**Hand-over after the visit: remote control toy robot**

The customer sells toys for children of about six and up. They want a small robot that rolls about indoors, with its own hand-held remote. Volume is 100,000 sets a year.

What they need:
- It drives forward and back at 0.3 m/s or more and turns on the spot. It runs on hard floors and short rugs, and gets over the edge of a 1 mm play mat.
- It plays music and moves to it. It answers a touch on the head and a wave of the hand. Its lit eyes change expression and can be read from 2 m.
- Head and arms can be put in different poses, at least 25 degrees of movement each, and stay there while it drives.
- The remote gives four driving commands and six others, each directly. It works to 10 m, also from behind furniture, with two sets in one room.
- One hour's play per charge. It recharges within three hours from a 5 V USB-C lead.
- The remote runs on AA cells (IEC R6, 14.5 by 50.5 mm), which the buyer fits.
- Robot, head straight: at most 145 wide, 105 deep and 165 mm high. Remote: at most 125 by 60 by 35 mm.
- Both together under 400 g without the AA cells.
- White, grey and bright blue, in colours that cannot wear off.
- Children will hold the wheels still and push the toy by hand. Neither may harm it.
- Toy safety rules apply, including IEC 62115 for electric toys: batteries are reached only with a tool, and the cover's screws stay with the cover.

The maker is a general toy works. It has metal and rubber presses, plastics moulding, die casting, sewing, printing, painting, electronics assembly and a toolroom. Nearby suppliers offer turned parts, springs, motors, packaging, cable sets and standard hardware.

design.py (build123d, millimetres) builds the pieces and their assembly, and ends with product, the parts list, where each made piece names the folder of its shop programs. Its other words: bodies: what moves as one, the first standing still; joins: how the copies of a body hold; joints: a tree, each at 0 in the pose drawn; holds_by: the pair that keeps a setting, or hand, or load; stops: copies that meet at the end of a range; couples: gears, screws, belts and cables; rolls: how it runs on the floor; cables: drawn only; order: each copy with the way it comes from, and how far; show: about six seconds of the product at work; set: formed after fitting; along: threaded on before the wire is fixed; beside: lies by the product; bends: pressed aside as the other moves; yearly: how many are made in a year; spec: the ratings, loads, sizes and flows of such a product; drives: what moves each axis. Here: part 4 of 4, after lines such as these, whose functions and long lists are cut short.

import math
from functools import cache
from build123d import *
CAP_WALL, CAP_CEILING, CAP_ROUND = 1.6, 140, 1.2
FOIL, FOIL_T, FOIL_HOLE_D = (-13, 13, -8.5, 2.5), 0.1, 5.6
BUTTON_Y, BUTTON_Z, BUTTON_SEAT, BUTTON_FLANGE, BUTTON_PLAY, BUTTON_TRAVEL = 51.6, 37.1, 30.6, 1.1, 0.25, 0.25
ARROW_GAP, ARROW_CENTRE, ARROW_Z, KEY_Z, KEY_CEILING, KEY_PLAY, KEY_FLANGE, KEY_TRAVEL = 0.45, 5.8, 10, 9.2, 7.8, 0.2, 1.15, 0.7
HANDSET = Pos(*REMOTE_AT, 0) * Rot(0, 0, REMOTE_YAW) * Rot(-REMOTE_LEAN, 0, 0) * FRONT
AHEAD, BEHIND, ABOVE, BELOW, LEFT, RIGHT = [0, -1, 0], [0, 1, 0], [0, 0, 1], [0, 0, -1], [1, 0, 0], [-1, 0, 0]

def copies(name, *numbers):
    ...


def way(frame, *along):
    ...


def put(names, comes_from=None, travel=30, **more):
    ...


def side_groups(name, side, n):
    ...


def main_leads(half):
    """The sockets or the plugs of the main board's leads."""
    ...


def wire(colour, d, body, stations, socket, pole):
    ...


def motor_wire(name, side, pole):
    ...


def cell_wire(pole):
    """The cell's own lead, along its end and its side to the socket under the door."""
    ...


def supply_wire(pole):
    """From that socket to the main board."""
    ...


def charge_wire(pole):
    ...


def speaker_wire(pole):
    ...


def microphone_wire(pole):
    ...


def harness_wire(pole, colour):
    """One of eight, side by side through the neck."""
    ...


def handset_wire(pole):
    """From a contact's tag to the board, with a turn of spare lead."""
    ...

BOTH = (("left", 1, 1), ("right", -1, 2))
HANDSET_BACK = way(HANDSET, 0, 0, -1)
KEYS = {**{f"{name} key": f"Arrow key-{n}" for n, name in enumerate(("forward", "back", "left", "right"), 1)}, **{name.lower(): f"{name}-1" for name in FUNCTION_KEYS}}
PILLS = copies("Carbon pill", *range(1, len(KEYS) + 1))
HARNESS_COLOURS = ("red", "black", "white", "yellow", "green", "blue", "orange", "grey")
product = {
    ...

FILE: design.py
    # Supply
    # VBAT: 3.7 V, 0.5 A running, 0.75 A with loud music and 1.2 A at most, from the protected cell by its lead, the socket under the door and the supply lead.
    #   The main board's MCP73832 charges the cell at 0.4 A from the USB socket's 5 V by the charge lead. Meanwhile the robot sleeps, and a lamp in the chest is lit until the cell is full.
    #   Motors: 0.2 A running, each on one bridge of the DRV8847 by a 26 AWG pair through its hip. The bridge holds a start, reversal or stall to 0.385 A (0.6 W). No brakes, no encoders.
    #   Speaker: 0.25 A on peaks, on the PAM8302 by the speaker lead.
    # +3V3: 0.04 A from the MCP1700, for controller, radio, sound memory and chest lamps.
    # HEAD_3V3: 0.06 A, and 0.14 A in pulses, from the MIC5504 that the controller switches, by the eight-core neck harness for the face board.
    #   Eyes: columns on two 74HC595, rows on five transistors. Infrared emitter: 38 kHz bursts through a transistor.
    #   Infrared receiver, touch foil (AT42QT1010, touch lead) and microphone (microphone lead): inputs of the controller.
    #   The power button is an input too: it cuts HEAD_3V3 and puts bridges, amplifier and radio to sleep, which stops the drives. Off, the robot draws about 15 uA.
    # Remote: 3 V, 20 mA, from two AA cells in series by the cell leads; a transistor blocks reversed cells.
    "cables": [
        *(motor_wire(name, side, pole) for name, side, _ in BOTH for pole in (0, 1)),
        *(lead(pole) for lead in (cell_wire, supply_wire, charge_wire, speaker_wire, microphone_wire, handset_wire) for pole in (0, 1)),
        wire("white", 0.7, "head", [((0, -0.8, CAP_CEILING - FOIL_T), BELOW), ((0, -0.8, 134), BELOW), ((-14, -1, 112), (-0.3, 0, -0.95))], "touch", 0),
        *(harness_wire(pole, colour) for pole, colour in enumerate(HARNESS_COLOURS)),
    ],
    "order": [
        *(group for side in BOTH for group in side_groups(*side)),
        {"group": "face board", "steps": [put("Face board-1"), put(["Harness socket-2", *copies("Lead socket", 2, 3)], BEHIND, 8)]},
        {"group": "mask", "steps": [put("Lamp mask-1"), put("Diffuser-1", AHEAD, 10)]},
        {"group": "cap", "steps": [put("Cap-1"), put("Touch foil-1", BELOW, 16)]},
        {"group": "hood", "steps": [put("Hood-1"), put("Hood front-1", AHEAD, 10)]},
        {"group": "head", "steps": [
            put("Head front-1"), put("Visor-1", AHEAD, 12), put("@cap", ABOVE, 16), put(copies("Cap screw", 1, 2), BELOW, 12), put("Microphone-1", BEHIND), put("@mask", BEHIND),
            put("@face board", BEHIND), put(copies("Face board screw", 1, 2), BEHIND), put(["Harness plug-2", *copies("Lead plug", 2, 3)], BEHIND, 20),
            put("@left ear", BEHIND), put("@right ear", BEHIND), put("Head back-1", BEHIND, 50), put(copies("Head screw", 1, 2, 3, 4), BEHIND, 55), put("@hood", BEHIND),
            put(copies("Hood screw", 1, 2), BEHIND, 16),
            put("Neck friction ring-1", in_place="opened")]},  # a closed ring, stretched over the neck's flange
        {"group": "main board", "steps": [put("Main board-1"), put(["Power switch-1", "Switch plunger-1"], AHEAD, 8), put(main_leads("socket"), BEHIND, 8)]},
        {"group": "back", "steps": [put("Torso back-1"), put("Speaker-1", AHEAD, 40), put("Charge socket-1", BEHIND, 14), put("Cell socket-1", BEHIND, 20),
                                    put("Roller-3", BELOW, 12), put("Tail pin-1", LEFT, 12)]},
        {"group": "door", "steps": [put("Cell door-1"), put("Cell pad-1", AHEAD, 8)]},
        put("Torso front-1"), put("Collar-1", ABOVE, 10), put("Chest window-1", BEHIND, 40), put("Window screw-1", BEHIND, 40), put("Power button-1", BEHIND, 40),
        put("@main board", BEHIND), put(copies("Main board screw", 1, 2, 3), BEHIND, 35), put("@left pod", LEFT, 14), put("@right pod", RIGHT, 14),
        put(copies("Hip screw", 1, 2, 3, 4), BEHIND, 20),
        put("@left arm", BEHIND, 50), put("@right arm", BEHIND, 50), put("@head", BEHIND, 60), put(main_leads("plug"), BEHIND),
        put("@back", BEHIND, 60), put(copies("Torso screw", 1, 2, 3, 4), BEHIND, 45), put("Battery-1", BEHIND, 40), put("Lead plug-5", BEHIND, 16), put("@door", BEHIND, 30),
        put(copies("Door screw", 1, 2), BEHIND, 20),
        {"group": "remote board", "steps": [put("Remote board-1"), put("Lead socket-4", HANDSET_BACK, 8)]},
        {"group": "key mat", "steps": [put("Key mat-1"), put(PILLS, HANDSET_BACK, 4)]},
        {"group": "minus contact", "steps": [put("Cell contact-2"), put("Cell spring-2", way(HANDSET, -1, 0, 0), 8)]},
        {"group": "bridge", "steps": [put("Bridge contact-1"), put("Cell spring-1", way(HANDSET, 1, 0, 0), 8)]},
        {"group": "remote back", "steps": [put("Remote back-1"), put("Cell contact-1", HANDSET_BACK, 24), put("@minus contact", HANDSET_BACK, 24), put("@bridge", HANDSET_BACK, 24)]},
        {"group": "remote", "steps": [
            put("Remote front-1"), put(list(KEYS.values()), HANDSET_BACK, 16), put("@key mat", HANDSET_BACK, 16), put("@remote board", HANDSET_BACK, 12),
            put(copies("Remote board screw", 1, 2, 3, 4), HANDSET_BACK, 12), put("Lead plug-4", HANDSET_BACK, 10), put("@remote back", HANDSET_BACK, 24),
            put(copies("Remote screw", 1, 2, 3, 4), HANDSET_BACK), put(copies("AA cell", 1, 2), HANDSET_BACK, 20), put("Remote lid-1", HANDSET_BACK, 10),
            put(copies("Lid screw", 1, 2), HANDSET_BACK, 16)]},
        put("@remote", ABOVE, 60),
    ],
    # The wheels run by radio; head and arms have no motors, and are posed by hand
    "show": [
        {"move": {"power button": BUTTON_TRAVEL}, "seconds": 0.3}, {"move": {"power button": 0}, "light": True, "seconds": 0.3},
        {"move": {"left shoulder": -22, "right shoulder": -22, "back key": KEY_TRAVEL}, "seconds": 0.6}, {"move": {"roll": -160}, "seconds": 1.2},
        {"move": {"left shoulder": 4, "right shoulder": 4, "back key": 0}, "seconds": 0.5}, {"move": {"neck": 28}, "seconds": 0.6}, {"move": {"neck": -28}, "seconds": 0.9},
        {"move": {"neck": 0, "forward key": KEY_TRAVEL}, "seconds": 0.5}, {"move": {"roll": 0, "left shoulder": 0, "right shoulder": 0}, "seconds": 1.2},
        {"move": {"forward key": 0}, "seconds": 0.2},
    ],
    "spec": {"grams": 385, "volts": 3.7, "watts": 2.775, "run_hours": 1, "use": "toy"},
}
